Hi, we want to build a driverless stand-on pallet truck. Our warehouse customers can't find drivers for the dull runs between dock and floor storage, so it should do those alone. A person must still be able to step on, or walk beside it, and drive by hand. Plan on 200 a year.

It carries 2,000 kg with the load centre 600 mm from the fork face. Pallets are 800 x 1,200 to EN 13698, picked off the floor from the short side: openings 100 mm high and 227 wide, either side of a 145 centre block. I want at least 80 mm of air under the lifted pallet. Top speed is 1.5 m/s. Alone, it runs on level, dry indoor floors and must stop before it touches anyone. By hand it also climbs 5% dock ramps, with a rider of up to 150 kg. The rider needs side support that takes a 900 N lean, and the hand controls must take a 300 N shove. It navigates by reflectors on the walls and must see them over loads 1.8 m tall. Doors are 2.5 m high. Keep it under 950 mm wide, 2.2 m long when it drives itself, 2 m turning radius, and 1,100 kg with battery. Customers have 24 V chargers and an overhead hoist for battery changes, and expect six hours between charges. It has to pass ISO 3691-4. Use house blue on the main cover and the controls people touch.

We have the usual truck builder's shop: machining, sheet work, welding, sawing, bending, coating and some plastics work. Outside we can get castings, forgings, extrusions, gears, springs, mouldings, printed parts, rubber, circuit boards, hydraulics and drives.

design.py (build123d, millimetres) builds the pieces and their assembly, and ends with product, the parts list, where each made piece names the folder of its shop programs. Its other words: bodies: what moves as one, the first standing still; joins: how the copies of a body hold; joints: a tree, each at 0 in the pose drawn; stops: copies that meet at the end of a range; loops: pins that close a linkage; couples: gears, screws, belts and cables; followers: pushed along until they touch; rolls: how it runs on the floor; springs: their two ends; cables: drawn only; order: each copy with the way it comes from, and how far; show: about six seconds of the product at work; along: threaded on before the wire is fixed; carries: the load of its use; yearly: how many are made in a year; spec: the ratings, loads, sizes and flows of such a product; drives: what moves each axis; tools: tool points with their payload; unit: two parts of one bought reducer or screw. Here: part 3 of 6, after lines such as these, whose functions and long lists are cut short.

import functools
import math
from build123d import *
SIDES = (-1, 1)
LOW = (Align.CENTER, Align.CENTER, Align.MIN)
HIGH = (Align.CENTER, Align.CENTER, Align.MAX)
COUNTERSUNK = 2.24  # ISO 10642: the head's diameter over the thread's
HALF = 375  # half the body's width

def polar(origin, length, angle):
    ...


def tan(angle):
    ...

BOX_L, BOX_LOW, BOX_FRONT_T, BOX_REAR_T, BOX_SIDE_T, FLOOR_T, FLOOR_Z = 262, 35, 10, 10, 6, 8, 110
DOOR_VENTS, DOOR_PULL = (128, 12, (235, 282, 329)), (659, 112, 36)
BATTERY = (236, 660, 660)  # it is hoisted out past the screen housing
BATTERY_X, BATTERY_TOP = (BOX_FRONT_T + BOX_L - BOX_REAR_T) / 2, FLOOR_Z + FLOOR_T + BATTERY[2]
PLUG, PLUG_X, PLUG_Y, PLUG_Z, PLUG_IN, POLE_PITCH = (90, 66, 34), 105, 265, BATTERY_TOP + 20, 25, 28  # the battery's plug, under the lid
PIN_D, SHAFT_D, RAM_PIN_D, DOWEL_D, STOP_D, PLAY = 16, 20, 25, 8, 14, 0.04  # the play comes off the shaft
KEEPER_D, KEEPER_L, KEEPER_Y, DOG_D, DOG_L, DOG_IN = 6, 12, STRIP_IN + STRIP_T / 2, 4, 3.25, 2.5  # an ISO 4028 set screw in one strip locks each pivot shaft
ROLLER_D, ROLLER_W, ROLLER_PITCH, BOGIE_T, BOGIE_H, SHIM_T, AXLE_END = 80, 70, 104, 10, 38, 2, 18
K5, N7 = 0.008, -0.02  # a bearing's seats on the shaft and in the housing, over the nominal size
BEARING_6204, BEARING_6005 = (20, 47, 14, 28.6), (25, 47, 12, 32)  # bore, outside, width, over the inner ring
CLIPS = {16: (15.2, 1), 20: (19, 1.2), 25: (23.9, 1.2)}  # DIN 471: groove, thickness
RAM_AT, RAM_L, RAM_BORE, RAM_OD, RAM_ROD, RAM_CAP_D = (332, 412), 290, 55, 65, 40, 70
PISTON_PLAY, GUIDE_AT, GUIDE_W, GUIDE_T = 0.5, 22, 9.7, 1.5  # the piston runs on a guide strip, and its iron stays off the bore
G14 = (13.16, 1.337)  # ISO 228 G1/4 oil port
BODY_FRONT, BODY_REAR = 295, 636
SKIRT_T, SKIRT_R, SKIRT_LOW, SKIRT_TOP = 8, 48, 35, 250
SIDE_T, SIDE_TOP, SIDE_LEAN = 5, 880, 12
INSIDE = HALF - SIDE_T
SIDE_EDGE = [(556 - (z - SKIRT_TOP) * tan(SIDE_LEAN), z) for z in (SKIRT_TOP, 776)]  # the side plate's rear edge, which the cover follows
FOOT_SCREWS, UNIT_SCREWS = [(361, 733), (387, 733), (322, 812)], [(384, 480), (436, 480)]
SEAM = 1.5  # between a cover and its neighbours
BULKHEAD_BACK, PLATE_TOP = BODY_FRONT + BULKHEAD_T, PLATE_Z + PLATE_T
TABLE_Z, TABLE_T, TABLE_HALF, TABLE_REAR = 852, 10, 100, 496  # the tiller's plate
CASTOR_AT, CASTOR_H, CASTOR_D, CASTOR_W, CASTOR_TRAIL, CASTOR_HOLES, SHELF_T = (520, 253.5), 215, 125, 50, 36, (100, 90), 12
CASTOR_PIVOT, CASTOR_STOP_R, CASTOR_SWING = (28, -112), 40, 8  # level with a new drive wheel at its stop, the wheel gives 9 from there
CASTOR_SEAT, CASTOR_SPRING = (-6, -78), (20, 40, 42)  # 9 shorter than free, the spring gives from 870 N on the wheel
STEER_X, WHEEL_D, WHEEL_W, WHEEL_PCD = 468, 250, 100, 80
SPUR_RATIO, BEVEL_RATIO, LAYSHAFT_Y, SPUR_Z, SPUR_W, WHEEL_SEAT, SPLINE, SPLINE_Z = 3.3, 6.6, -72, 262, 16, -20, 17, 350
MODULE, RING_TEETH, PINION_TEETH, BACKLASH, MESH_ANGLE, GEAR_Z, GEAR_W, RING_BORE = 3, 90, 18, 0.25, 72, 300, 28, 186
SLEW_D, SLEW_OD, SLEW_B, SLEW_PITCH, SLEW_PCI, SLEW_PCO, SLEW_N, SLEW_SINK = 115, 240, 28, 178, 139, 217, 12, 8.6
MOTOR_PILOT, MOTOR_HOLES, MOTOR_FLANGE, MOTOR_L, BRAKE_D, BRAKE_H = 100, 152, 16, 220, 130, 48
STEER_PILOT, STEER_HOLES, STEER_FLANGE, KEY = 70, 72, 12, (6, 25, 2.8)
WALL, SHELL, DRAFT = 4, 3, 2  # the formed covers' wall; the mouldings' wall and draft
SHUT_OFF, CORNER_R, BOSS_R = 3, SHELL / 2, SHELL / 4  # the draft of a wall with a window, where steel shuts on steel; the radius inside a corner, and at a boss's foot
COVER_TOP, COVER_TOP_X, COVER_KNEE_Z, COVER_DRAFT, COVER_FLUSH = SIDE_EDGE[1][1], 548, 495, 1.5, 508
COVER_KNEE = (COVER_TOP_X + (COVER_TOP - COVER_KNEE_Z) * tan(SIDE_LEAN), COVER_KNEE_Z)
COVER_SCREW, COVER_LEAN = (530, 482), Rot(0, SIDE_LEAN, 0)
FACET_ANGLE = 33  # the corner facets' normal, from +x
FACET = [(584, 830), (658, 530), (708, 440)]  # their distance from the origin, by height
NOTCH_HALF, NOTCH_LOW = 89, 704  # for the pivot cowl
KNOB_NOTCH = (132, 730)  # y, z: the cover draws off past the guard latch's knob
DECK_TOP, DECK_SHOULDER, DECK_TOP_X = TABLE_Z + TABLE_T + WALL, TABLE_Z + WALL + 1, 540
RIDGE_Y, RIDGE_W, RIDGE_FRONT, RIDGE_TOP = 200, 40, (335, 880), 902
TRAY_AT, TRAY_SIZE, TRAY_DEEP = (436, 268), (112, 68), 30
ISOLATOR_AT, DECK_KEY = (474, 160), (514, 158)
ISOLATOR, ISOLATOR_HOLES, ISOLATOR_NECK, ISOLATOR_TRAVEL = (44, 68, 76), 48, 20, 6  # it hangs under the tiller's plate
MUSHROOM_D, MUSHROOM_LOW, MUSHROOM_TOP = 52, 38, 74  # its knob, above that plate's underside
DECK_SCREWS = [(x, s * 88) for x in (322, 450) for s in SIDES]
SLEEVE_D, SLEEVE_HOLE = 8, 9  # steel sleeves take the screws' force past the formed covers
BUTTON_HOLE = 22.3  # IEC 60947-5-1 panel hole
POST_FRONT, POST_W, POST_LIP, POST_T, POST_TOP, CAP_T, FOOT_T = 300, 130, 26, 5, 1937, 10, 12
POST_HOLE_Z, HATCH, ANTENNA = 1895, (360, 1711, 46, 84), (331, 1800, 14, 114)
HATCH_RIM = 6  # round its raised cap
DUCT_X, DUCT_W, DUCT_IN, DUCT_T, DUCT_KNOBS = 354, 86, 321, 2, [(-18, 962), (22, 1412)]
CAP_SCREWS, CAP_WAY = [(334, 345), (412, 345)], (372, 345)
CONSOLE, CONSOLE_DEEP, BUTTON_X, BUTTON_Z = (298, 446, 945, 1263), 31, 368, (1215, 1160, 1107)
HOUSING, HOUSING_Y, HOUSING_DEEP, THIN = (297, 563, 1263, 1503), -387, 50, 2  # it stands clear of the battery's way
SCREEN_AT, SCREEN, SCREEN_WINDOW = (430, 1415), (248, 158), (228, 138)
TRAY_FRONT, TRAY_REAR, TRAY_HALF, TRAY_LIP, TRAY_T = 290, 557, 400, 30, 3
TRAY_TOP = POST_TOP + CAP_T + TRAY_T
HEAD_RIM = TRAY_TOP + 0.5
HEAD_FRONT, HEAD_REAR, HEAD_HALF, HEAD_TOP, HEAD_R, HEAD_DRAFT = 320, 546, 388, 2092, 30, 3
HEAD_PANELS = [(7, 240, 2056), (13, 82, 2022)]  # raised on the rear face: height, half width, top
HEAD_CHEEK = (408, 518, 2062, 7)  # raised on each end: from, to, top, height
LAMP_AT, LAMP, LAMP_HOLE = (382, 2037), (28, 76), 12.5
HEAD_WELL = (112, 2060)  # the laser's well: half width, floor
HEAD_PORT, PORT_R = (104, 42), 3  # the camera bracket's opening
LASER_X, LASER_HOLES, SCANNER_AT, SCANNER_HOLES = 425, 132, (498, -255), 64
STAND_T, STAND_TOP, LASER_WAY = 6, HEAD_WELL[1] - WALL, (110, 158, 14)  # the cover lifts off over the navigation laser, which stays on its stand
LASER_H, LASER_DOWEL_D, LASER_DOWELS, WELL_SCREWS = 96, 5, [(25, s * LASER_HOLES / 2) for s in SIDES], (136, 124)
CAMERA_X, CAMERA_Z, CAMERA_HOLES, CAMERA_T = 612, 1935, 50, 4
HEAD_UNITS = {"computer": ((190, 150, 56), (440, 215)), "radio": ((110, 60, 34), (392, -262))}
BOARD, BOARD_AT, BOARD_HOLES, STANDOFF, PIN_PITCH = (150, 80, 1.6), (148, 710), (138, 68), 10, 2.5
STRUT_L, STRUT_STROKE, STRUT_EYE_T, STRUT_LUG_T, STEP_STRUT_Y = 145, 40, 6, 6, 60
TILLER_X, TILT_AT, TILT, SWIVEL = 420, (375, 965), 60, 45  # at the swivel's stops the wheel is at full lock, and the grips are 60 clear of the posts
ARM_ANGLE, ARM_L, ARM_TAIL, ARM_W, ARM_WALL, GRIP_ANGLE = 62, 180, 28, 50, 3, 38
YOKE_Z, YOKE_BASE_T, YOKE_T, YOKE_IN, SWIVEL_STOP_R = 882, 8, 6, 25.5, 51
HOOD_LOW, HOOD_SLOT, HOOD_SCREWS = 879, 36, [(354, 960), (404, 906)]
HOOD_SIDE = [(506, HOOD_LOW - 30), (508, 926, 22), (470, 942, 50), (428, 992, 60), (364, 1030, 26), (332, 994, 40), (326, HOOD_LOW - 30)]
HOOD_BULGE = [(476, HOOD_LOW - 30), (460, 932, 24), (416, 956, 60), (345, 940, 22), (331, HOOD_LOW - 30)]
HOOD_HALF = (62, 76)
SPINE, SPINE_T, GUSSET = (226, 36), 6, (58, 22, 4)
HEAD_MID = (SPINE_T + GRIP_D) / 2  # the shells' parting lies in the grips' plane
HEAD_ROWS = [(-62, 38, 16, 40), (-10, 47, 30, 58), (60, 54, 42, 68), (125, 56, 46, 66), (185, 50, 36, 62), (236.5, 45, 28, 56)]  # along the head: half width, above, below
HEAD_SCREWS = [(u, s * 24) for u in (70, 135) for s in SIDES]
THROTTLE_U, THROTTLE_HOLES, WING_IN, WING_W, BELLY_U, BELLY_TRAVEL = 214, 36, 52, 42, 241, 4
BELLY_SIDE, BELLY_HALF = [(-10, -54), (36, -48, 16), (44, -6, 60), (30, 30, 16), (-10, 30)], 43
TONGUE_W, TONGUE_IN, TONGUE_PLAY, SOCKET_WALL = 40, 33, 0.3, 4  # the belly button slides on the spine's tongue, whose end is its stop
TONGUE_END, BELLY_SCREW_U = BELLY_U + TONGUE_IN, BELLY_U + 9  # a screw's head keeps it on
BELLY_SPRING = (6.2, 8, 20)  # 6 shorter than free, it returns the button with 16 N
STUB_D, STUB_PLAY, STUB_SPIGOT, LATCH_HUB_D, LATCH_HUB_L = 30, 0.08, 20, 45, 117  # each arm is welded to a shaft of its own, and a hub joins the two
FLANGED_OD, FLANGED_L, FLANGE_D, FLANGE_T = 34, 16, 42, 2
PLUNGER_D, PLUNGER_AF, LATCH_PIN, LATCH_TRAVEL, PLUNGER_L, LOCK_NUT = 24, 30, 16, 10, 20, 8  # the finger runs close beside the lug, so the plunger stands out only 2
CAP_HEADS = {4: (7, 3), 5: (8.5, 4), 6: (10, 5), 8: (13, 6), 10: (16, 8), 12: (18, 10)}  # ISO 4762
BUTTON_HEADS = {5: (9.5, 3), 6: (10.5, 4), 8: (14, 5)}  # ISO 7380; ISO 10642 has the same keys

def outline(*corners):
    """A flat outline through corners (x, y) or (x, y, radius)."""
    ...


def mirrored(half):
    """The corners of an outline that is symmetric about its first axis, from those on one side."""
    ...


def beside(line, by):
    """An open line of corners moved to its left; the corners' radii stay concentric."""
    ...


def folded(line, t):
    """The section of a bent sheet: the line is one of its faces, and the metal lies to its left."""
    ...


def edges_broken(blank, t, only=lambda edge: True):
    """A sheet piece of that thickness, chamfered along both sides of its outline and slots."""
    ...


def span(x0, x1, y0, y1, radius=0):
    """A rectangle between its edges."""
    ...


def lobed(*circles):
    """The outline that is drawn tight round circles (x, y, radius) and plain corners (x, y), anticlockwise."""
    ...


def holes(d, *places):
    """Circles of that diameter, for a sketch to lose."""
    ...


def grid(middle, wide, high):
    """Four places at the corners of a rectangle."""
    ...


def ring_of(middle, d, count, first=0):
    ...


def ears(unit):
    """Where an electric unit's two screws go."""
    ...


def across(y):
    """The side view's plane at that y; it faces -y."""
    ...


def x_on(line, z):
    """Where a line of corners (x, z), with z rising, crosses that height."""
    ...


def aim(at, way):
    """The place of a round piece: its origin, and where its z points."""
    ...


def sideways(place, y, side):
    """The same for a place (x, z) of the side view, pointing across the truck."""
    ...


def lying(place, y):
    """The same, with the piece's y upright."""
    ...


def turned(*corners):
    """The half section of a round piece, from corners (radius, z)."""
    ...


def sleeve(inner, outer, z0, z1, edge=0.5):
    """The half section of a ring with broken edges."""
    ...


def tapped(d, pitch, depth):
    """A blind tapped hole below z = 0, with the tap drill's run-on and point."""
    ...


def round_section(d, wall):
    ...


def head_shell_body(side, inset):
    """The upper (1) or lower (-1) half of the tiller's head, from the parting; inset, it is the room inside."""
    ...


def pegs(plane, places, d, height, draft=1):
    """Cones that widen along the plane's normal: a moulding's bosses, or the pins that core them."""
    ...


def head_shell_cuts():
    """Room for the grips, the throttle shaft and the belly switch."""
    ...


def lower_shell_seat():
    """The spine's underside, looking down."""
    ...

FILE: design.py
def make_lower_shell():
    seat, front, rear = lower_shell_seat(), HEAD_ROWS[0][0], HEAD_ROWS[-1][0]
    with BuildPart() as shell:
        add(head_shell_body(-1, 0))
        add(head_shell_body(-1, SHELL), mode=Mode.SUBTRACT)
        add(drafted(seat.offset(-20), oblong(front - 20, -11, -ARM_W / 2 - 3.5, ARM_W / 2 + STRUT_LUG_T + 3, 5), 70, DRAFT), mode=Mode.SUBTRACT)  # for the arm and its lug
        add(drafted(Plane.XY.offset(seat.origin.Z - 0.5), oblong(rear - 10, rear + 10, -TONGUE_W / 2 - 0.5, TONGUE_W / 2 + 0.5, 1), 2 * HEAD_MID, -DRAFT), mode=Mode.SUBTRACT)  # for the spine's tongue
        with BuildPart():
            add(pegs(seat, HEAD_SCREWS, 14, 70))
            add(head_shell_body(-1, SHELL / 2), mode=Mode.INTERSECT)
        fillet(shell.edges(Select.NEW), BOSS_R)
        extrude(seat * holes(4.5, *HEAD_SCREWS), amount=SHELL, mode=Mode.SUBTRACT)
        add(pegs(seat.offset(SHELL), HEAD_SCREWS, 9.5, 70), mode=Mode.SUBTRACT)
        add(head_shell_cuts(), mode=Mode.SUBTRACT)
    return shell.part


def d_bore(d):
    """A bore with a flat, for a shaft of that diameter."""
    with BuildSketch() as flat:
        Circle(d / 2)
        add(span(-d, d, 0.375 * d, d), mode=Mode.SUBTRACT)
    return flat.sketch


def make_throttle_wing():
    """Alike at both ends, so that one piece serves both hands."""
    with BuildPart() as wing:
        loft([Plane.XZ.offset(y) * lobed((*polar((0, 0), reach, 125), 6), (-2, -2, r), (*polar((0, 0), reach, -55), 6), (2, 2, r))
              for y, r, reach in ((-WING_W / 2, 10, 15), (0, 13, 23), (WING_W / 2, 10, 15))])
        extrude(Plane.XZ * d_bore(8.2), amount=WING_W, both=True, mode=Mode.SUBTRACT)
    return wing.part


def belly_body(inset):
    with BuildPart() as body:
        extrude(Plane.XZ * outline(*beside(BELLY_SIDE, inset)), amount=BELLY_HALF - inset, both=True)
        fillet([e for e in body.edges() if abs(e.center().Y) > 10 and max(v.X for v in e.vertices()) > 0], 10 - inset)
    return body.part


def make_belly_button():
    """A socket inside takes the tongue and the spring, and a boss above it presses the switch's plunger."""
    wide, high, floor = TONGUE_W + 2 * TONGUE_PLAY, SPINE_T + 2 * TONGUE_PLAY, TONGUE_IN + BELLY_TRAVEL
    screw, head = BELLY_SCREW_U - BELLY_U, CAP_HEADS[4][0] / 2
    with BuildPart() as button:
        add(belly_body(0))
        add(belly_body(SHELL), mode=Mode.SUBTRACT)
        for side in SIDES:  # a crease follows the edge of each flank
            extrude(across(side * BELLY_HALF) * folded(beside(BELLY_SIDE, 11), 2.5), amount=1.2, both=True, mode=Mode.SUBTRACT)
        split(bisect_by=Plane.YZ)
        with BuildPart():
            with BuildSketch(Plane.YZ):
                add(lobed((0, 0, 6), (0, -HEAD_MID, 6)))
                with Locations((0, -HEAD_MID)):
                    RectangleRounded(wide + 2 * SOCKET_WALL, high + 2 * SOCKET_WALL, SOCKET_WALL)
            extrude(amount=2 * floor)
            add(belly_body(SHELL / 2), mode=Mode.INTERSECT)
        with BuildSketch(Plane.YZ):
            with Locations((0, -HEAD_MID)):
                Rectangle(wide, high)
                Circle(BELLY_SPRING[1] / 2 + TONGUE_PLAY)
        extrude(amount=floor, mode=Mode.SUBTRACT)
        with BuildSketch(Plane.XY.offset(-HEAD_MID)):  # the screw goes in from below, and its head runs in this slot
            add(span(screw - head, screw + head + BELLY_TRAVEL + 1, -head - 1, head + 1, 2))
        extrude(amount=BELLY_SIDE[0][1], mode=Mode.SUBTRACT)
    return button.part


@functools.cache
def hood_body(inset):
    """The near half, open below."""
    with BuildPart() as body:
        for line, half, edge in zip((HOOD_SIDE, HOOD_BULGE), HOOD_HALF, (16, 11)):
            with BuildPart():
                add(drafted(across(-0.2), beside(line, inset), half - inset, SHUT_OFF, edge - inset))
                split(bisect_by=Plane((0, 0, HOOD_LOW - inset), z_dir=(0, tan(SHUT_OFF), 1)))
        fillet([e for e in body.edges(Select.NEW) if e.center().Z > HOOD_LOW + 10], CORNER_R + inset)  # the bulge's foot
    return body.part


def hood_seat():
    return across(-YOKE_IN - YOKE_T)


def make_near_hood():
    front, rear, floor = TILT_AT[0] - 8, HOOD_SIDE[1][0] + 12, HOOD_SIDE[1][1] - 8
    with BuildPart() as hood:
        add(hood_body(0))
        add(hood_body(SHELL), mode=Mode.SUBTRACT)
        with BuildPart():
            add(pegs(hood_seat(), HOOD_SCREWS, 15, 50))
            add(hood_body(SHELL / 2), mode=Mode.INTERSECT)
        fillet(hood.edges(Select.NEW), BOSS_R)
        with BuildPart(mode=Mode.SUBTRACT):  # the arm and its gas spring swing in this slot
            with BuildSketch(Plane.XY.offset(floor - 2)):
                add(outline((front - 1.5, 1), (front, -HOOD_SLOT, 8), (rear, -HOOD_SLOT), (rear, 1)))
            extrude(amount=142)
            split(bisect_by=Plane((0, 0, floor), z_dir=(0, tan(1), 1)))
        extrude(hood_seat() * holes(5.5, *HOOD_SCREWS), amount=SHELL, mode=Mode.SUBTRACT)
        add(pegs(hood_seat().offset(SHELL), HOOD_SCREWS, 10, 50), mode=Mode.SUBTRACT)
    return hood.part


def make_far_hood():
    with BuildPart() as hood:
        mirror(make_near_hood(), Plane.XZ)
    return hood.part


# ---------------------------------------------------------------- Gantry


def channel(x0, x1, face, deep, t, bend=1):
    """A folded channel from above: its web's outer face lies at that y, and its lips point to +y. The inside radius is in thicknesses."""
    return folded([(x0, face + deep), (x0, face, (1 + bend) * t), (x1, face, (1 + bend) * t), (x1, face + deep)], t)


def far_post_blank():
    with BuildPart() as post:
        extrude(Plane.XY.offset(SIDE_TOP) * channel(-POST_W / 2, POST_W / 2, 0, POST_LIP, POST_T, 1.5), amount=POST_TOP - SIDE_TOP)
        extrude(Plane.XZ * holes(14, (0, POST_HOLE_Z)), amount=-POST_T, mode=Mode.SUBTRACT)  # for the crane hook's shackle
    return post.part


def make_far_post():
    return edges_broken(far_post_blank(), POST_T)


def near_post_blank():
    middle = POST_FRONT + POST_W / 2
    with BuildPart() as post:
        add(far_post_blank())
        with BuildSketch(Plane.XZ):
            add(span(BUTTON_X - middle - 23, BUTTON_X - middle + 23, BUTTON_Z[2] - 26, BUTTON_Z[0] + 26, 6))  # behind the buttons
            add(holes(24, (CAP_WAY[0] - middle, SCREEN_AT[1] - 40)))  # the screen's cable
        extrude(amount=-POST_T, mode=Mode.SUBTRACT)
    return post.part


def make_near_post():
    return edges_broken(near_post_blank(), POST_T)


def make_post_foot():
    half = DUCT_W / 2 - DUCT_T - 2
    with BuildPart() as foot:
        with BuildSketch(Plane.XZ):
            add(outline((BULKHEAD_BACK + 2, 715, 6), (420, 715, 6), (420, 850, 6), (DUCT_X + half, 872), (DUCT_X + half, 945, 6), (DUCT_X - half, 945, 6), (DUCT_X - half, 872), (BULKHEAD_BACK + 2, 862)))
            add(holes(8, *FOOT_SCREWS), mode=Mode.SUBTRACT)  # M8
        extrude(amount=FOOT_T / 2, both=True)
    return foot.part


def make_post_cap():
    with BuildPart() as cap:
        with BuildSketch():
            add(span(POST_FRONT, POST_FRONT + POST_W, DUCT_IN - 3, HALF, 8))
            add(holes(8, *CAP_SCREWS), mode=Mode.SUBTRACT)  # M8
            add(holes(30, CAP_WAY), mode=Mode.SUBTRACT)
        extrude(amount=CAP_T / 2, both=True)
    return cap.part


def duct_blank():
    with BuildPart() as duct:
        extrude(Plane.XY.offset(SIDE_TOP) * channel(-DUCT_W / 2, DUCT_W / 2, 0, INSIDE - DUCT_IN - 0.5, DUCT_T), amount=POST_TOP - SIDE_TOP - 1)
        extrude(Plane.XZ * holes(9, *DUCT_KNOBS), amount=-DUCT_T, mode=Mode.SUBTRACT)
    return duct.part


def make_duct():
    return edges_broken(duct_blank(), DUCT_T)


def make_duct_boss():
    long = INSIDE - DUCT_IN - DUCT_T
    with BuildPart() as boss:
        revolve(sleeve(0, 18, -long, 0), Axis.Z)
        add(tapped(8, 1.25, 18), mode=Mode.SUBTRACT)
    return boss.part


def make_hatch():
    with BuildPart() as hatch:
        with BuildSketch(Plane.XZ):
            RectangleRounded(*HATCH[2:], 10)
        extrude(amount=TRAY_T)
    return hatch.part


def make_hatch_cap():
    with BuildPart() as cap:
        with BuildSketch(Plane.XZ):
            RectangleRounded(*[size - 2 * HATCH_RIM for size in HATCH[2:]], 14)
        extrude(amount=TRAY_T)
    return cap.part


def make_antenna_pad():
    with BuildPart() as pad:
        with BuildSketch(Plane.XZ):
            SlotOverall(ANTENNA[3], ANTENNA[2], rotation=90)
        extrude(amount=TRAY_T)
    return pad.part


def console_blank():
    x0, x1, z0, z1 = CONSOLE
    with BuildPart() as console:
        extrude(Plane.XY.offset(z0) * channel(x0, x1, 0, CONSOLE_DEEP, THIN), amount=z1 - z0)
        extrude(Plane.XZ * holes(BUTTON_HOLE, *[(BUTTON_X, z) for z in BUTTON_Z]), amount=-THIN, mode=Mode.SUBTRACT)
    return console.part


def make_console():
    return edges_broken(console_blank(), THIN)


def pan(x0, x1, y0, y1, deep, t):
    """A sheet lying on z = 0 with its four edges folded up; the corners are relieved."""
    with BuildPart() as folded_pan:
        extrude(across(y0 + 2 * t) * channel(x0, x1, 0, deep, t), amount=-(y1 - y0 - 4 * t))
        extrude(Plane.YZ.offset(x0 + 2 * t) * channel(y0, y1, 0, deep, t), amount=x1 - x0 - 4 * t)
    return folded_pan.part


def make_screen_housing():
    """Lying on its face, with its y down the post."""
    x0, x1, z0, z1 = HOUSING
    middle = (SCREEN_AT[0], -SCREEN_AT[1])
    with BuildPart() as housing:
        add(pan(x0, x1, -z1, -z0, HOUSING_DEEP, THIN))
        with BuildSketch():
            with Locations(middle):
                RectangleRounded(SCREEN_WINDOW[0] + 1, SCREEN_WINDOW[1] + 1, 3)
        extrude(amount=THIN, mode=Mode.SUBTRACT)
        extrude(Plane.XZ * span(POST_FRONT - 0.3, POST_FRONT + POST_W + 0.3, -HALF - HOUSING_Y, 80, 2), amount=z1 + 1, mode=Mode.SUBTRACT)  # the post passes through
        extrude(Plane.YZ.offset(x1) * holes(6, *[(-z, HOUSING_DEEP / 2) for z in (z0 + 60, z1 - 70)]), amount=-THIN, mode=Mode.SUBTRACT)  # vents
    return housing.part


def make_housing_back():
    """Closes the housing on the rider's side of the post."""
    with BuildPart() as back:
        extrude(Plane.XZ * span(POST_FRONT + POST_W + 1, HOUSING[1] - THIN, HOUSING[2] + THIN, HOUSING[3] - THIN, 1), amount=THIN)
    return back.part


def head_tray_blank():
    """Lying on its top face, so that its y runs against the truck's."""
    flip = lambda places: [(x, -y) for x, y in places]
    with BuildPart() as tray:
        add(pan(TRAY_FRONT, TRAY_REAR, -TRAY_HALF, TRAY_HALF, TRAY_LIP, TRAY_T))
        with BuildSketch():
            add(holes(9, *mirrored(CAP_SCREWS)))
            add(holes(30, *mirrored([CAP_WAY])))
            add(holes(5.5, *flip([p for unit in HEAD_UNITS.values() for p in ears(unit)])))
            add(holes(5.5, *flip(ring_of(SCANNER_AT, SCANNER_HOLES, 2, 90))))
            add(holes(20, *flip([SCANNER_AT])))
        extrude(amount=TRAY_T, mode=Mode.SUBTRACT)
    return tray.part


def make_head_tray():
    return edges_broken(head_tray_blank(), TRAY_T, GeomType.LINE)


def make_laser_stand():
    """Lying on its top face, which closes the cover's opening."""
    half, long = LASER_HOLES / 2, WELL_SCREWS[0] / 2 + 12
    with BuildPart() as stand:
        extrude(Plane.YZ * channel(-half - 34, half + 34, 0, STAND_TOP - TRAY_TOP, STAND_T), amount=40, both=True)
        extrude(span(-long, long, -half - 16, half + 16, 10), amount=STAND_T)
        with BuildSketch():
            Circle(12)
            add(holes(6, (0, -half), (0, half), *grid((0, 0), *WELL_SCREWS)))  # M6
            add(holes(LASER_DOWEL_D, *LASER_DOWELS))
        extrude(amount=STAND_T, mode=Mode.SUBTRACT)
    return stand.part


def make_camera_bracket():
    """Lying on its web, with its x down the truck's z."""
    reach = CAMERA_X - TRAY_REAR
    with BuildPart() as bracket:
        extrude(Plane.YZ * channel(-46, 46, 0, reach, CAMERA_T), amount=40, both=True)
        extrude(Plane.XZ * outline((-14, -1), (14, -1), (14, reach), (-34, reach), (-34, reach - 6), (-14, 16)), amount=50, both=True, mode=Mode.INTERSECT)
        with BuildSketch():
            add(holes(4, *ring_of((0, 0), CAMERA_HOLES, 2, 90)))  # M4
            Circle(6)
        extrude(amount=CAMERA_T, mode=Mode.SUBTRACT)
    return bracket.part


def make_interface_board():
    with BuildPart() as board:
        with BuildSketch():
            RectangleRounded(*BOARD[:2], 3)
            add(holes(4.3, *grid((0, 0), *BOARD_HOLES)), mode=Mode.SUBTRACT)
        extrude(amount=BOARD[2])
    return board.part


# ---------------------------------------------------------------- Formed covers


def facet_cutter(line, side):
    """All that lies outside a corner facet."""
    normal = Vector(*polar((0, 0), 1, side * FACET_ANGLE))
    plane = Plane((0, 0, 0), x_dir=normal, z_dir=normal.cross(Vector(0, 0, 1)))
    with BuildPart() as cutter:
        with BuildSketch(plane):
            add(outline(*line, (900, line[-1][1]), (900, line[0][1])))
        extrude(amount=300, both=True)
    return cutter.part

@functools.cache
def cover_form(inset):
    """The blue cover's shape, run on past its trimmed edges; inset by the wall, it is the forming tool."""
    rear = beside([(BODY_REAR + 4, SKIRT_TOP - 36), (*COVER_KNEE, 900), (COVER_TOP_X - 40 * tan(SIDE_LEAN), COVER_TOP + 40)], inset)
    root = SIDE_EDGE[1][0] - 24
    flank = HALF + (COVER_FLUSH - root) * tan(COVER_DRAFT) - inset
    with BuildPart() as form:
        with BuildSketch(Plane.XZ):
            add(outline((root, rear[0][1]), *rear, (root, rear[-1][1])))
        extrude(amount=2 * HALF, both=True)
        with BuildSketch():
            add(outline(*mirrored([(root, flank), (root + 300, flank - 300 * tan(COVER_DRAFT))])))
        extrude(amount=1000, mode=Mode.INTERSECT)
        corners = [e for e in form.edges() if abs(e.center().Y) > 300 and min(v.X for v in e.vertices()) > root + 1]
        fillet(corners, SKIRT_R - 3 - inset)
        for side in SIDES:
            add(facet_cutter(beside([FACET[0], (*FACET[1], 150), FACET[2]], -inset), side), mode=Mode.SUBTRACT)
            fillet([e for e in form.edges(Select.NEW) if e.center().Z < rear[-1][1] - 3], 16 - inset)
    return form.part


def cover_trim():
    """The plane of the blue cover's trimmed edge; it faces the side plates."""
    return Plane((SIDE_EDGE[0][0] + SEAM, 0, SKIRT_TOP), x_dir=(0, 1, 0), z_dir=(-1, 0, -tan(SIDE_LEAN)))


def cover_notch():
    """The notch for the pivot cowl and the latch's knob, seen square to the trimmed edge."""
    low, step = (cover_trim().to_local_coords(Vector(x_on([COVER_KNEE, (COVER_TOP_X, COVER_TOP)], z), 0, z)).Y for z in (NOTCH_LOW, KNOB_NOTCH[1]))
    return outline((-NOTCH_HALF, low, 11), (-NOTCH_HALF, low - 120, 11), (KNOB_NOTCH[0], low - 120, 11), (KNOB_NOTCH[0], step, 11), (NOTCH_HALF, step, 6), (NOTCH_HALF, low, 11))


def make_blue_cover():
    """Leaned back, so that its flanks' edges stand square to x."""
    with BuildPart() as cover:
        add(cover_form(0))
        add(cover_form(WALL), mode=Mode.SUBTRACT)
        split(bisect_by=cover_trim(), keep=Keep.BOTTOM)
        split(bisect_by=Plane.XY.offset(SKIRT_TOP + SEAM))
        split(bisect_by=Plane.XY.offset(COVER_TOP), keep=Keep.BOTTOM)
        extrude(cover_trim() * cover_notch(), amount=-200, mode=Mode.SUBTRACT)
        extrude(Plane.XZ * holes(SLEEVE_HOLE, COVER_SCREW), amount=2 * HALF, both=True, mode=Mode.SUBTRACT)
        add(COVER_LEAN * cover.part, mode=Mode.REPLACE)
    return cover.part


def drafted(plane, corners, height, draft, edge=0):
    """A block on a convex outline that is listed anticlockwise, with leaning sides and a rounded top edge."""
    ring = beside([corners[-1][:2], *corners, corners[0][:2]], height * tan(draft))[1:-1]
    with BuildPart() as block:
        loft([plane * outline(*corners), plane.offset(height) * outline(*ring)], ruled=True)
        if edge > 0:
            fillet(block.faces().sort_by(Axis(plane.origin, plane.z_dir))[-1].edges(), edge)
    return block.part


def oblong(x0, x1, y0, y1, radius, inset=0):
    """A rounded rectangle's corners, anticlockwise."""
    x0, x1, y0, y1, radius = x0 + inset, x1 - inset, y0 + inset, y1 - inset, radius - inset
    return [(x0, y0, radius), (x1, y0, radius), (x1, y1, radius), (x0, y1, radius)]


def deck_ridge(inset):
    root = DECK_SHOULDER - 22
    crest = beside([(DECK_TOP_X + 1, root), (DECK_TOP_X - 3, RIDGE_TOP, 14), (RIDGE_FRONT[0] + 20, RIDGE_FRONT[1] + 8, 30), (RIDGE_FRONT[0] - 25, root)], inset)
    foot = RIDGE_W / 2 - inset
    with BuildPart() as ridge:
        extrude(Plane.XZ * outline((x_on(crest[:2], root), root), *crest[1:3], (x_on(crest[:1:-1], root), root)), amount=RIDGE_W, both=True)
        extrude(Plane.YZ * outline((-foot, root - 1), (foot, root - 1), (foot - 80 * tan(4), root + 79), (80 * tan(4) - foot, root + 79)), amount=700, mode=Mode.INTERSECT)
        fillet([e for e in ridge.edges() if e.center().Z > root + 5 and abs(e.center().Y) > 3], 8 - inset)
    return ridge.part


@functools.cache
def deck_form(inset):
    """The deck's shape: shoulders with a tray each, two ridges, and the tiller's table between them."""
    root, front = COVER_TOP - 10, BODY_FRONT - 50
    corner_y = HALF - 1
    reach = x_on(FACET[1::-1], root)
    facet = [((reach - corner_y * math.sin(math.radians(FACET_ANGLE))) / math.cos(math.radians(FACET_ANGLE)), corner_y, 20),
             (COVER_TOP_X, (reach - COVER_TOP_X * math.cos(math.radians(FACET_ANGLE))) / math.sin(math.radians(FACET_ANGLE)), 30)]
    plan = mirrored([(front, corner_y, 20), *facet])[::-1]
    plan = beside([plan[-1][:2], *plan, plan[0][:2]], inset)[1:-1]
    with BuildPart() as form:
        add(drafted(Plane.XY.offset(root), plan, DECK_SHOULDER - inset - root, 3, 10 - inset))
        table = oblong(front + 10, DECK_TOP_X - 2, -RIDGE_Y - 5, RIDGE_Y + 5, 16, inset)
        add(drafted(Plane.XY.offset(DECK_SHOULDER - 30), table, DECK_TOP - inset - DECK_SHOULDER + 30, 3, 8 - inset))
        (x, y), (long, wide) = TRAY_AT, TRAY_SIZE
        for side in SIDES:
            add(Pos(0, side * RIDGE_Y, 0) * deck_ridge(inset))
            mouth = oblong(x - long / 2, x + long / 2, side * y - wide / 2, side * y + wide / 2, 31, -inset)
            add(drafted(Plane((0, 0, DECK_SHOULDER + 2), x_dir=(1, 0, 0), z_dir=(0, 0, -1)), mouth, TRAY_DEEP + inset, 12, 10 + inset), mode=Mode.SUBTRACT)
        rims = [w for f in form.faces().filter_by(Plane.XY) if abs(f.center().Z - DECK_SHOULDER + inset) < 0.01 for w in f.inner_wires() if abs(w.center().Y) > RIDGE_Y + 30]
        fillet([e for w in rims for e in w.edges()], 7 - inset)
    return form.part


def deck_openings():
    """What the router cuts out of the deck, seen from above."""
    with BuildSketch() as cuts:
        for side in SIDES:
            add(span(BODY_FRONT - 30, SIDE_EDGE[1][0] + SEAM, side * (DUCT_IN - 3), side * (HALF + 30), 11))  # round the posts
        add(span(TABLE_REAR + 4, 600, -NOTCH_HALF, NOTCH_HALF, 11))  # under the cowl
        with Locations((TILLER_X, 0)):
            Circle(SWIVEL_STOP_R + STOP_D / 2 + 3)
        with Locations(ISOLATOR_AT, DECK_KEY):
            Circle(BUTTON_HOLE / 2)
        with Locations(*DECK_SCREWS):
            Circle(SLEEVE_HOLE / 2)
    return cuts.sketch


def make_deck():
    with BuildPart() as deck:
        add(deck_form(0))
        add(deck_form(WALL), mode=Mode.SUBTRACT)
        split(bisect_by=Plane.XY.offset(COVER_TOP + SEAM))
        split(bisect_by=Plane.YZ.offset(BODY_FRONT))
        extrude(deck_openings(), amount=1000, mode=Mode.SUBTRACT)
    return deck.part


@functools.cache
def head_form(inset):
    """The sensor head's cover: a drafted box with raised panels, and a well for the navigation laser."""
    root = TRAY_TOP - 10
    base = Plane.XY.offset(root)
    with BuildPart() as form:
        add(drafted(base, oblong(HEAD_FRONT, HEAD_REAR, -HEAD_HALF, HEAD_HALF, HEAD_R, inset), HEAD_TOP - inset - root, HEAD_DRAFT, 10 - inset))
        for proud, half, top in HEAD_PANELS:
            add(drafted(base, oblong(HEAD_REAR - 80, HEAD_REAR + proud - 2, -half, half, 26, inset), top - inset - root, HEAD_DRAFT, 18 - inset))
        x0, x1, top, proud = HEAD_CHEEK
        add(drafted(base, oblong(x0, x1, -HEAD_HALF - proud, HEAD_HALF + proud, 24, inset), top - inset - root, HEAD_DRAFT, 16 - inset))
        half, floor = HEAD_WELL
        with BuildSketch(Plane.YZ):
            add(outline(*beside([(half + 30, HEAD_TOP + 20), (half - 22, floor, 12), (22 - half, floor, 12), (-half - 30, HEAD_TOP + 20)], inset)))
        extrude(amount=700, mode=Mode.SUBTRACT)
        fillet(form.edges(Select.NEW), 6 - inset)
    return form.part


def head_port():
    return span(-HEAD_PORT[0] / 2, HEAD_PORT[0] / 2, TRAY_TOP - 20, TRAY_TOP + HEAD_PORT[1], PORT_R)


def head_tilt(side):
    """The plane of an end of the head cover, with its origin at the signal lamp."""
    y = HEAD_HALF - (LAMP_AT[1] - TRAY_TOP + 10) * tan(HEAD_DRAFT)
    return Plane((LAMP_AT[0], side * y, LAMP_AT[1]), x_dir=(1, 0, 0), z_dir=(0, side, tan(HEAD_DRAFT)))


def make_head_cover():
    with BuildPart() as cover:
        add(head_form(0))
        add(head_form(WALL), mode=Mode.SUBTRACT)
        split(bisect_by=Plane.XY.offset(HEAD_RIM))
        for side in SIDES:
            extrude(head_tilt(side) * holes(LAMP_HOLE, (0, 0)), amount=10, both=True, mode=Mode.SUBTRACT)  # for the signal lamp's stem
        extrude(Plane((HEAD_REAR - 30, 0, 0), x_dir=(0, 1, 0), z_dir=(1, 0, 0)) * head_port(), amount=60, mode=Mode.SUBTRACT)
        with BuildSketch(Plane.XY.offset(HEAD_WELL[1] - 10)):
            with Locations((LASER_X, 0)):
                RectangleRounded(*LASER_WAY)
            add(holes(SLEEVE_HOLE, *grid((LASER_X, 0), *WELL_SCREWS)))
        extrude(amount=30, mode=Mode.SUBTRACT)
    return cover.part


# ---------------------------------------------------------------- Bought: fasteners, bushes and bearings


def hexagon(across_flats):
    with BuildSketch() as flat:
        RegularPolygon(across_flats / 2, 6, major_radius=False)
    return flat.sketch


def socket_screw(d, length, head, key):
    """The head is a list of corners (radius, z) from its top down to the shank."""
    top = head[0][1]
    with BuildPart() as screw:
        revolve(turned((0, top), *head, (d / 2, 0.1 * d - length), (0.4 * d, -length), (0, -length)), Axis.Z)
        extrude(Plane.XY.offset(top) * hexagon(key), amount=-0.4 * d, mode=Mode.SUBTRACT)
    return screw.part


def make_cap_screw(d, length):
    r, key = CAP_HEADS[d][0] / 2, CAP_HEADS[d][1]
    return socket_screw(d, length, [(r - 0.1 * d, d), (r, 0.9 * d), (r, 0), (d / 2, 0)], key)


def make_set_screw(d, length):
    return socket_screw(d, length, [(d / 2, 0)], d / 2)


def make_keeper_screw():
    r, dog, shoulder = KEEPER_D / 2, DOG_D / 2, DOG_L - KEEPER_L
    with BuildPart() as screw:
        revolve(turned((0, 0), (r, 0), (r, shoulder), (dog, shoulder), (dog, -KEEPER_L), (0, -KEEPER_L)), Axis.Z)
        extrude(hexagon(r), amount=-r, mode=Mode.SUBTRACT)
    return screw.part


def make_button_screw(d, length):
    r, key = BUTTON_HEADS[d][0] / 2, BUTTON_HEADS[d][1]
    return socket_screw(d, length, [(0.48 * r, 0.55 * d), (0.85 * r, 0.32 * d, 0.5 * d), (r, 0.08 * d), (r, 0), (d / 2, 0)], key)


def make_countersunk_screw(d, length):
    r = COUNTERSUNK * d / 2
    return socket_screw(d, length, [(r, 0), (d / 2, d / 2 - r)], BUTTON_HEADS[d][1])


def make_shell_screw():
    with BuildPart() as screw:
        revolve(turned((0, 3.5), (2.6, 3.5), (4, 2), (4, 0), (2.1, 0), (2.1, -46.6), (0.4, -50), (0, -50)), Axis.Z)
    return screw.part


def make_shoulder_screw():
    """ISO 7379, 6 x 10; the shoulder seats on z = 0."""
    with BuildPart() as screw:
        revolve(turned((0, 14.5), (4.6, 14.5), (5, 14.1), (5, 10), (3, 10), (3, 0), (2.5, 0), (2.5, -9), (2, -9.5), (0, -9.5)), Axis.Z)
        extrude(Plane.XY.offset(14.5) * hexagon(3), amount=-2.4, mode=Mode.SUBTRACT)
    return screw.part


def make_nut(d, across_flats, high):
    with BuildPart() as nut:
        extrude(hexagon(across_flats), amount=high)
        Hole(d / 2)
    return nut.part


def make_lock_nut():
    """ISO 7040 M5, with its nylon insert."""
    with BuildPart() as nut:
        extrude(hexagon(8), amount=4.7)
        Cylinder(3.7, 6.2, align=LOW)
        Hole(2.5)
    return nut.part


def make_ring(inner, outer, high):
    """A bush, shim, washer, wiper or bearing ring that stands on z = 0."""
    with BuildPart() as ring:
        extrude(round_section(outer, (outer - inner) / 2), amount=high)
    return ring.part


def make_guide_strip():
    """Laid round the piston, with a gap between its ends."""
    with BuildPart() as strip:
        add(make_ring(RAM_BORE - 2 * GUIDE_T, RAM_BORE - PLAY, GUIDE_W - 0.2))
        extrude(span(0, RAM_BORE, -1, 1), amount=GUIDE_W, mode=Mode.SUBTRACT)
    return strip.part


def make_inner_ring(bearing):
    bore, _, wide, over = bearing
    return make_ring(bore, over, wide)


def make_outer_ring(bearing):
    _, outside, wide, over = bearing
    return make_ring(over + 0.6, outside, wide)


def make_flanged_bush():
    r, low = FLANGED_OD / 2, FLANGE_T - FLANGED_L
    with BuildPart() as bush:
        revolve(turned((STUB_D / 2, low), (r - 0.2, low), (r, low + 0.6), (r, 0), (FLANGE_D / 2, 0), (FLANGE_D / 2, FLANGE_T), (STUB_D / 2, FLANGE_T)), Axis.Z)
    return bush.part


def make_collared(bore, outside, long, collar, thick):
    """A sleeve or cable bush whose collar bears on z = 0."""
    with BuildPart() as collared:
        revolve(turned((bore / 2, -long), (outside / 2 - 0.3, -long), (outside / 2, 0.3 - long), (outside / 2, 0), (collar / 2, 0), (collar / 2, thick, 0.4 * thick), (bore / 2, thick)), Axis.Z)
    return collared.part


def make_circlip(d):
    groove, thick = CLIPS[d]
    r, back, lug = groove / 2, 0.8 + 0.09 * d, 2.5 + 0.075 * d
    with BuildPart() as clip:
        with BuildSketch():
            with Locations((0, 0.2 * back)):
                Circle(r + 0.8 * back)
            add(span(-d / 4 - 1.5, d / 4 + 1.5, -r - lug + 0.6, -0.6 * r, 1))
            Circle(r, mode=Mode.SUBTRACT)
            add(span(-1.7, 1.7, -d, 0), mode=Mode.SUBTRACT)
            add(holes(1.7, *[(s * (d / 8 + 1.6), 2.2 - r - lug) for s in SIDES]), mode=Mode.SUBTRACT)
        extrude(amount=thick)
    return clip.part


def make_spring_pin(d, length):
    with BuildPart() as pin:
        revolve(sleeve(0.6 * d, d, -length / 2, length / 2, 0.4), Axis.Z)
        Box(0.7, d, length, align=(Align.CENTER, Align.MAX, Align.CENTER), mode=Mode.SUBTRACT)
    return pin.part


def make_dowel(d, length):
    with BuildPart() as dowel:
        revolve(sleeve(0, d, 0, length, 0.1 * d), Axis.Z)
    return dowel.part


def make_key():
    with BuildPart() as key:
        with BuildSketch():
            SlotOverall(KEY[1], KEY[0])
        extrude(amount=KEY[0])
    return key.part


def make_standoff(d, across_flats):
    with BuildPart() as standoff:
        extrude(hexagon(across_flats), amount=STANDOFF)
        Cylinder(d / 2, 8, align=HIGH)
        with Locations((0, 0, STANDOFF)):
            Cylinder(d / 2, 7, align=HIGH, mode=Mode.SUBTRACT)
    return standoff.part


def make_duct_knob():
    with BuildPart() as knob:
        with BuildSketch(Plane.XY.offset(13)) as star:
            Circle(20)
            add(holes(12, *ring_of((0, 0), 45, 7)), mode=Mode.SUBTRACT)
            fillet(star.vertices(), 2.4)
        extrude(amount=12)
        Cylinder(7, 13, align=LOW)
        Cylinder(4, 16, align=HIGH)
    return knob.part


def make_duct_lever():
    """A round hub with a flat handle screwed to it."""
    with BuildPart() as lever:
        revolve(turned((0, -16), (4, -16), (4, 0), (9, 0), (9, 3), (25, 3), (25, 12, 3), (0, 12)), Axis.Z)
        extrude(Plane.XY.offset(12) * outline(*mirrored([(-4, 11, 8), (56, 15, 4)])), amount=4)
        with Locations((8, 0, 16)):
            Cylinder(4, 2, align=LOW)
    return lever.part


def make_door_pull():
    _, long, high = DOOR_PULL
    with BuildPart() as pull:
        for by, z0, z1, mode in ((4, 0, 2, Mode.ADD), (-0.1, -14, 0, Mode.ADD), (0.4, -BOX_SIDE_T - 1.6, -BOX_SIDE_T - 0.1, Mode.ADD), (-1.6, -12.5, 2, Mode.SUBTRACT)):  # rim, cup, barb, hollow
            with BuildSketch(Plane.XY.offset(z0)):
                Ellipse(long / 2 + by, high / 2 + by)
            extrude(amount=z1 - z0, mode=mode)
    return pull.part


def make_plunger_body():
    with BuildPart() as body:
        Cylinder(PLUNGER_D / 2, PLUNGER_L, align=HIGH)
        extrude(hexagon(PLUNGER_AF), amount=8)
        Hole(LATCH_PIN / 2 + 0.03)
    return body.part


def make_plunger_pin():
    r, tip = LATCH_PIN / 2, -PLUNGER_L - LATCH_TRAVEL
    with BuildPart() as pin:
        revolve(turned((0, tip), (r - 0.8, tip), (r, tip + 0.8), (r, 8.3), (11, 8.3), (11, 19, 6), (17, 27, 3), (12, 37, 8), (0, 37.3)), Axis.Z)
    return pin.part


def strut_eye(way):
    with BuildPart() as eye:
        with BuildSketch(Plane.XZ):
            add(lobed((0, 0, 6), (way * 13, 0, 4)))
            Circle(3.05, mode=Mode.SUBTRACT)
        extrude(amount=STRUT_EYE_T / 2, both=True)
    return eye.part


def make_strut_tube():
    """From its eye, along x."""
    with BuildPart() as tube:
        revolve(outline((16, 0), (16, 7.5, 3), (86, 7.5, 1.5), (86, 3.02), (22, 3.02), (22, 0)), Axis.X)
        add(strut_eye(1))
    return tube.part


def make_strut_rod():
    """From its eye, along x."""
    with BuildPart() as rod:
        revolve(span(14, STRUT_L - STRUT_STROKE - 24, 0, 3), Axis.X)
        add(strut_eye(1))
    return rod.part


# ---------------------------------------------------------------- Bought: wheels and drives


def make_load_roller():
    (_, outside, wide, _), half = BEARING_6204, ROLLER_W / 2
    end = [(outside / 2 - 3, half - wide), ((outside + N7) / 2, half - wide), ((outside + N7) / 2, half), (ROLLER_D / 2, half, 3)]
    with BuildPart() as roller:
        revolve(turned(*mirrored(end)), Axis.Z)
    return roller.part


def make_castor_plate():
    """Its top face is z = 0."""
    with BuildPart() as plate:
        with BuildSketch():
            RectangleRounded(CASTOR_HOLES[0] + 30, CASTOR_HOLES[1] + 26, 12)
            add(holes(11, *grid((0, 0), *CASTOR_HOLES)), mode=Mode.SUBTRACT)
        extrude(amount=-8)
        revolve(turned((0, -8), (44, -8), (44, -20), (15, -20), (15, -32), (0, -32)), Axis.Z)
    return plate.part


def make_castor_fork():
    leg, crown, stop = CASTOR_W / 2 + 7.5, CASTOR_SEAT[1] + CASTOR_SPRING[2], polar(CASTOR_PIVOT, CASTOR_STOP_R, 180 - CASTOR_SWING / 2)
    with BuildPart() as fork:
        revolve(turned((15.05, -20.05), (44, -20.05), (44, crown), (0, crown), (0, -32.05), (15.05, -32.05)), Axis.Z)
        for side in SIDES:
            with BuildSketch(across(side * leg)):
                add(lobed((-28, crown + 10), (*stop, 15), (*CASTOR_PIVOT, 12), (28, crown + 10)))
                add(holes(10 + 4 * CASTOR_STOP_R * math.sin(math.radians(CASTOR_SWING / 4)), stop), mode=Mode.SUBTRACT)  # ends the arm's swing
            extrude(amount=-side * 6)
        with Locations(lying(CASTOR_PIVOT, 0)):
            Cylinder(7, 2 * leg)
    return fork.part


def make_castor_arm():
    """It swings in the fork, and carries the wheel's axle and the spring's seat."""
    axle, inside, (x, z) = (-CASTOR_TRAIL, CASTOR_D / 2 - CASTOR_H), CASTOR_W / 2 + 2, CASTOR_SEAT
    with BuildPart() as arm:
        for side in SIDES:
            with BuildSketch(across(side * inside)):
                add(lobed((x - 22, z), (*axle, 16), (*CASTOR_PIVOT, 12), (x + 22, z)))
                add(holes(14.1, CASTOR_PIVOT), mode=Mode.SUBTRACT)
            extrude(amount=-side * 5)
            with Locations(sideways(polar(CASTOR_PIVOT, CASTOR_STOP_R, 180), side * inside, side)):
                Cylinder(5, 11.5, align=LOW)
        with Locations((x, 0, z)):
            Box(44, 2 * inside, 6, align=HIGH)
            Cylinder(CASTOR_SPRING[0] / 2 - 1, 20, align=LOW)
        with Locations(lying(axle, 0)):
            Cylinder(10, 2 * inside)
    return arm.part


def make_castor_wheel():
    half = CASTOR_W / 2
    with BuildPart() as wheel:
        revolve(turned(*mirrored([(10.03, half + 1.5), (22, half + 1.5), (26, 8), (44, 8), (48, half), (CASTOR_D / 2, half, 6)])), Axis.Z)
    return wheel.part


def make_drive_wheel():
    """Its z runs across the truck, away from the gearbox."""
    half, r = WHEEL_W / 2, WHEEL_D / 2
    with BuildPart() as wheel:
        revolve(turned((22.5, WHEEL_SEAT), (80, WHEEL_SEAT), (88, -half), (r, -half, 10), (r, half, 10), (88, half), (80, WHEEL_SEAT + 14), (22.5, WHEEL_SEAT + 14)), Axis.Z)
        extrude(holes(13, *ring_of((0, 0), WHEEL_PCD, 5)), amount=half, both=True, mode=Mode.SUBTRACT)
    return wheel.part


def gearbox_input(room):
    """The gears are drawn as their pitch bodies; with room added, each is its hollow in the case."""
    r = -LAYSHAFT_Y / (1 + SPUR_RATIO) - 0.05 + room
    with BuildPart() as pinion:
        revolve(turned((0, SPUR_Z - room), (r, SPUR_Z - room), (r, SPUR_Z + SPUR_W + room), (14 + room, SPUR_Z + SPUR_W + room), (14 + room, SPLINE_Z), (0, SPLINE_Z)), Axis.Z)
    return pinion.part


def gearbox_layshaft(room):
    r, tip, mesh = -LAYSHAFT_Y * SPUR_RATIO / (1 + SPUR_RATIO) - 0.05 + room, 10 + room, WHEEL_D / 2 + 10 * BEVEL_RATIO
    with BuildPart() as shaft:
        revolve(turned((0, mesh - 12 - room), (tip, mesh - 12 - room), (tip, mesh + 8 + room), (9 + room, mesh + 8 + room), (9 + room, SPUR_Z - room), (r, SPUR_Z - room),
                       (r, SPUR_Z + SPUR_W + room), (0, SPUR_Z + SPUR_W + room)), Axis.Z)
    return shaft.part


def gearbox_output(room):
    face, r, seat = LAYSHAFT_Y - 10.1 + room, 10 * BEVEL_RATIO + 6 + room, 22.47 + room
    with BuildPart() as shaft:
        revolve(turned((0, -108 - room), (seat, -108 - room), (seat, -98 - room), (r, -98 - room), (r, face), (seat, face), (seat, -44), (55, -44), (55, WHEEL_SEAT),
                       (22.47, WHEEL_SEAT), (22.47, WHEEL_SEAT + 11), (21.5, WHEEL_SEAT + 12), (0, WHEEL_SEAT + 12)), Axis.Z)
    return shaft.part


def make_gearbox_input():
    with BuildPart() as pinion:
        add(gearbox_input(0))
        extrude(Plane.XY.offset(SPLINE_Z) * hexagon(SPLINE + 0.06), amount=-32, mode=Mode.SUBTRACT)  # the motor's spline
    return pinion.part


def make_gearbox_layshaft():
    return gearbox_layshaft(0)


def make_gearbox_output():
    with BuildPart() as shaft:
        add(gearbox_output(0))
        extrude(Plane.XY.offset(WHEEL_SEAT) * holes(12, *ring_of((0, 0), WHEEL_PCD, 5)), amount=-24, mode=Mode.SUBTRACT)
    return shaft.part


def make_gearbox_case():
    """From the floor, on the steering axis."""
    axle, low = (0, WHEEL_D / 2), SPUR_Z - 6
    with BuildPart() as case:
        revolve(turned((0, GEAR_Z - 18), (125, GEAR_Z - 18), (125, GEAR_Z), (RING_BORE / 2 - 0.03, GEAR_Z), (RING_BORE / 2 - 0.03, GEAR_Z + 5), (RING_BORE / 2 - 1, GEAR_Z + 6), (0, GEAR_Z + 6)), Axis.Z)
        extrude(Plane.XY.offset(low) * lobed((0, 0, 70), (0, LAYSHAFT_Y, 63)), amount=GEAR_Z - 18 - low)
        extrude(across(-WHEEL_W / 2 - 6) * lobed((*axle, 81), (45, low), (-45, low)), amount=50)
        with Locations(lying(axle, -82)):
            Cylinder(38, 70)
        add([gearbox_input(0.1), Pos(0, LAYSHAFT_Y, 0) * gearbox_layshaft(0.1), sideways(axle, 0, 1) * gearbox_output(0.1)], mode=Mode.SUBTRACT)
        extrude(Plane.XY.offset(GEAR_Z) * holes(8, *ring_of((0, 0), SLEW_PCO, SLEW_N)), amount=-16, mode=Mode.SUBTRACT)
    return case.part


def slew_track(gap):
    """The crossed rollers' row, as corners from its lower edge to its upper."""
    p, c = SLEW_PITCH / 2 + gap, SLEW_B / 2
    return [(p, c - 7.9), (p + 7.9, c), (p, c + 7.9)]


def make_slew_outer_ring():
    p, r = SLEW_PITCH / 2 + 0.25, SLEW_OD / 2
    with BuildPart() as ring:
        revolve(turned((p, 0), *slew_track(0.25), (p, SLEW_B), (r - 1.4, SLEW_B), (r, SLEW_B - 1.4), (r, 1.4), (r - 1.4, 0)), Axis.Z)
        with Locations(*[(x, y, SLEW_B) for x, y in ring_of((0, 0), SLEW_PCO, SLEW_N)]):
            CounterBoreHole(4.5, 7, SLEW_SINK)
    return ring.part


def make_slew_inner_ring():
    p, r = SLEW_PITCH / 2 - 0.25, SLEW_D / 2
    with BuildPart() as ring:
        revolve(turned((p, 0), *slew_track(0), (p, SLEW_B), (r + 1.4, SLEW_B), (r, SLEW_B - 1.4), (r, 1.4), (r + 1.4, 0)), Axis.Z)
        extrude(holes(8, *ring_of((0, 0), SLEW_PCI, SLEW_N)), amount=SLEW_B, mode=Mode.SUBTRACT)
    return ring.part


def motor_flange(holes_apart, hole, thick):
    with BuildPart() as flange:
        with BuildSketch():
            RectangleRounded(holes_apart + 2.5 * hole, holes_apart + 2.5 * hole, 1.25 * hole)
            add(holes(hole, *grid((0, 0), holes_apart, holes_apart)), mode=Mode.SUBTRACT)
        extrude(amount=thick)
    return flange.part


def make_traction_stator():
    top, pilot = MOTOR_FLANGE + MOTOR_L, MOTOR_PILOT / 2 - 0.03
    with BuildPart() as stator:
        add(motor_flange(MOTOR_HOLES, 11, MOTOR_FLANGE))
        revolve(turned((0, -8), (pilot - 1, -8), (pilot, -7), (pilot, MOTOR_FLANGE), (85, MOTOR_FLANGE), (85, 50), (81, 50), (81, top - 40), (85, top - 40), (85, top, 8), (0, top)), Axis.Z)
        with Locations((0, 92, top - 24)):
            Box(66, 30, 30)  # the three phase terminals
        revolve(turned((0, -8), (12.53, -8), (12.53, 40), (52, 40), (52, top - 30), (12.53, top - 30), (12.53, top), (0, top)), Axis.Z, mode=Mode.SUBTRACT)
    return stator.part


def make_traction_rotor():
    top, low = MOTOR_FLANGE + MOTOR_L, SPLINE_Z + 2 - PLATE_TOP
    with BuildPart() as rotor:
        revolve(turned((0, low), (12.5, low), (12.5, 48), (51.5, 48), (51.5, top - 38), (12.5, top - 38), (12.5, top + 0.2), (47, top + 0.2), (47, top + 9), (10, top + 9), (10, top + BRAKE_H + 18), (0, top + BRAKE_H + 18)), Axis.Z)
        extrude(Plane.XY.offset(low) * hexagon(SPLINE), amount=-32)
    return rotor.part


def make_traction_brake():
    with BuildPart() as brake:
        revolve(turned((49, 0), (BRAKE_D / 2, 0), (BRAKE_D / 2, BRAKE_H, 3), (14, BRAKE_H), (14, 9.2), (49, 9.2)), Axis.Z)
    return brake.part


def make_traction_encoder():
    with BuildPart() as encoder:
        revolve(turned((10.05, 0), (29, 0), (29, 26, 3), (0, 26), (0, 20), (10.05, 20)), Axis.Z)
    return encoder.part


def make_steering_gearmotor():
    pilot, nose = STEER_PILOT / 2 - 0.03, GEAR_Z + GEAR_W + 10 - PLATE_TOP
    with BuildPart() as motor:
        add(motor_flange(STEER_HOLES, 6.6, STEER_FLANGE))
        revolve(turned((14.03, nose), (28, nose), (28, -12), (pilot - 1, -12), (pilot, -11), (pilot, STEER_FLANGE), (40, STEER_FLANGE), (40, 78), (36, 78), (36, 84), (39, 84), (39, 180, 4),
                       (29, 180), (29, 206, 4), (0, 206), (0, -4), (14.03, -4)), Axis.Z)
    return motor.part


def key_place():
    """The key on the steering shaft, from the pinion's lower face."""
    return Location(Plane((SHAFT_D / 2 - 3.5, 0, GEAR_W / 2 + 1), x_dir=(0, 0, 1), z_dir=(1, 0, 0)))


def make_steering_shaft():
    """From the pinion's lower face."""
    r, shoulder, top = SHAFT_D / 2 - 0.01, GEAR_W + 2, PLATE_TOP - GEAR_Z - 3.5
    with BuildPart() as shaft:
        revolve(turned((3, 0.5), (r - 0.8, 0.5), (r, 1.3), (r, shoulder), (14, shoulder), (14, top), (0, top), (0, 18), (3, 18)), Axis.Z)
        add(key_place() * make_key(), mode=Mode.SUBTRACT)
    return shaft.part


# ---------------------------------------------------------------- Bought: hydraulics


def make_power_pack():
    """From the middle of its manifold's mounting face, which looks to -y."""
    with BuildPart() as pack:
        extrude(Plane.XY.offset(-25) * span(-45, 45, 0, 116, 3), amount=50)
        extrude(Plane.XY.offset(-25) * span(-46, 86, 4, 118, 20), amount=-68)  # tank
        with Locations((0, 60, 25)):
            Cylinder(56, 180, align=LOW)  # motor
        with Locations(*[(s * 22, 90, 205) for s in SIDES]):
            Cylinder(6, 14, align=LOW)
        with Locations(aim((45, 86, 0), (1, 0, 0))):
            Cylinder(18, 56, align=LOW)  # lowering valve
        with Locations(aim((45, 40, 0), (1, 0, 0))):
            Cylinder(11, 34, align=LOW)  # relief valve
        with Locations(aim((0, 116, 0), (0, 1, 0))):
            Cylinder(9, 10, align=LOW)  # G1/4 outlet
        extrude(Plane.XZ * holes(8, *[(s * (UNIT_SCREWS[1][0] - UNIT_SCREWS[0][0]) / 2, 0) for s in SIDES]), amount=-16, mode=Mode.SUBTRACT)
    return pack.part


def make_hose_adaptor():
    with BuildPart() as adaptor:
        extrude(hexagon(19), amount=7)
        with Locations((0, 0, -12)):
            Cylinder(G14[0] / 2, 31, align=LOW)
        Hole(3)
    return adaptor.part


def make_piston_seal():
    a, b = RAM_BORE / 2 - 5, RAM_BORE / 2
    with BuildPart() as seal:
        revolve(turned((a + 0.2, 0), (b - 0.2, 0), (b + 0.4, 5.7), (b - 0.3, 7), (b - 1.3, 7), ((a + b) / 2, 3.9), (a + 1.3, 7), (a + 0.3, 7), (a - 0.4, 5.7)), Axis.Z)
    return seal.part


def make_o_ring():
    with BuildPart() as ring:
        Torus(26.25, 1.25)
    return ring.part


# ---------------------------------------------------------------- Bought: electrics


def make_battery():
    """Twelve cells in a steel tray, from the middle of its underside."""
    long, wide, high = BATTERY
    with BuildPart() as battery:
        with BuildSketch():
            RectangleRounded(long, wide, 6)
        extrude(amount=high - 30)
        with Locations((0, 0, high - 30)):
            with GridLocations(long / 2 - 6, wide / 6 - 2, 2, 6):
                Box(long / 2 - 10, wide / 6 - 6, 14, align=LOW)
                Cylinder(16, 30, align=LOW)
        for side in SIDES:  # the lifting eyes
            with BuildSketch(across(side * wide / 2)):
                add(span(-35, 35, high - 50, high + 25, 12))
                add(holes(28, (0, high)), mode=Mode.SUBTRACT)
            extrude(amount=side * 4)
        with Locations((PLUG_X + PLUG_IN - BATTERY_X, PLUG_Y, PLUG_Z - FLOOR_Z - FLOOR_T)):  # the socket, for the truck's plug or the charger's
            with Locations((-35, 0, -8)):
                Box(70, PLUG[1] + 10, PLUG[2] + 26)
            Box(2 * PLUG_IN, *PLUG[1:], mode=Mode.SUBTRACT)
    return battery.part


def make_battery_plug():
    long, wide, high = PLUG
    with BuildPart() as plug:
        extrude(Plane.YZ * span(-wide / 2, wide / 2, -high / 2 - 0.02, high / 2 + 0.02), amount=long)  # a push fit in its socket
        with BuildSketch(Plane.YZ.offset(long - 30)):  # the handle
            add(span(-52, 52, high / 2 - 8, high / 2 + 38, 14))
            add(span(-44, 44, high / 2, high / 2 + 28, 6), mode=Mode.SUBTRACT)
        extrude(amount=14)
    return plug.part


def make_isolator_body():
    """It hangs from z = 0, with its two studs below and the auxiliary contacts' socket on its side."""
    long, wide, high = ISOLATOR
    with BuildPart() as body:
        extrude(span(-long / 2, long / 2, -wide / 2, wide / 2, 5), amount=-high)
        with Locations(*[(0, s * wide / 4, -high) for s in SIDES]):
            Cylinder(6, 10, align=HIGH)
        with Locations((0, -wide / 2, -high + 12)):
            Box(20, 16, 14)
        Cylinder(ISOLATOR_NECK / 2, TABLE_T + WALL + 8, align=LOW)
        Cylinder(6.03, 2 * MUSHROOM_LOW, mode=Mode.SUBTRACT)
        extrude(holes(5, *ring_of((0, 0), ISOLATOR_HOLES, 2, 90)), amount=-12, mode=Mode.SUBTRACT)
    return body.part
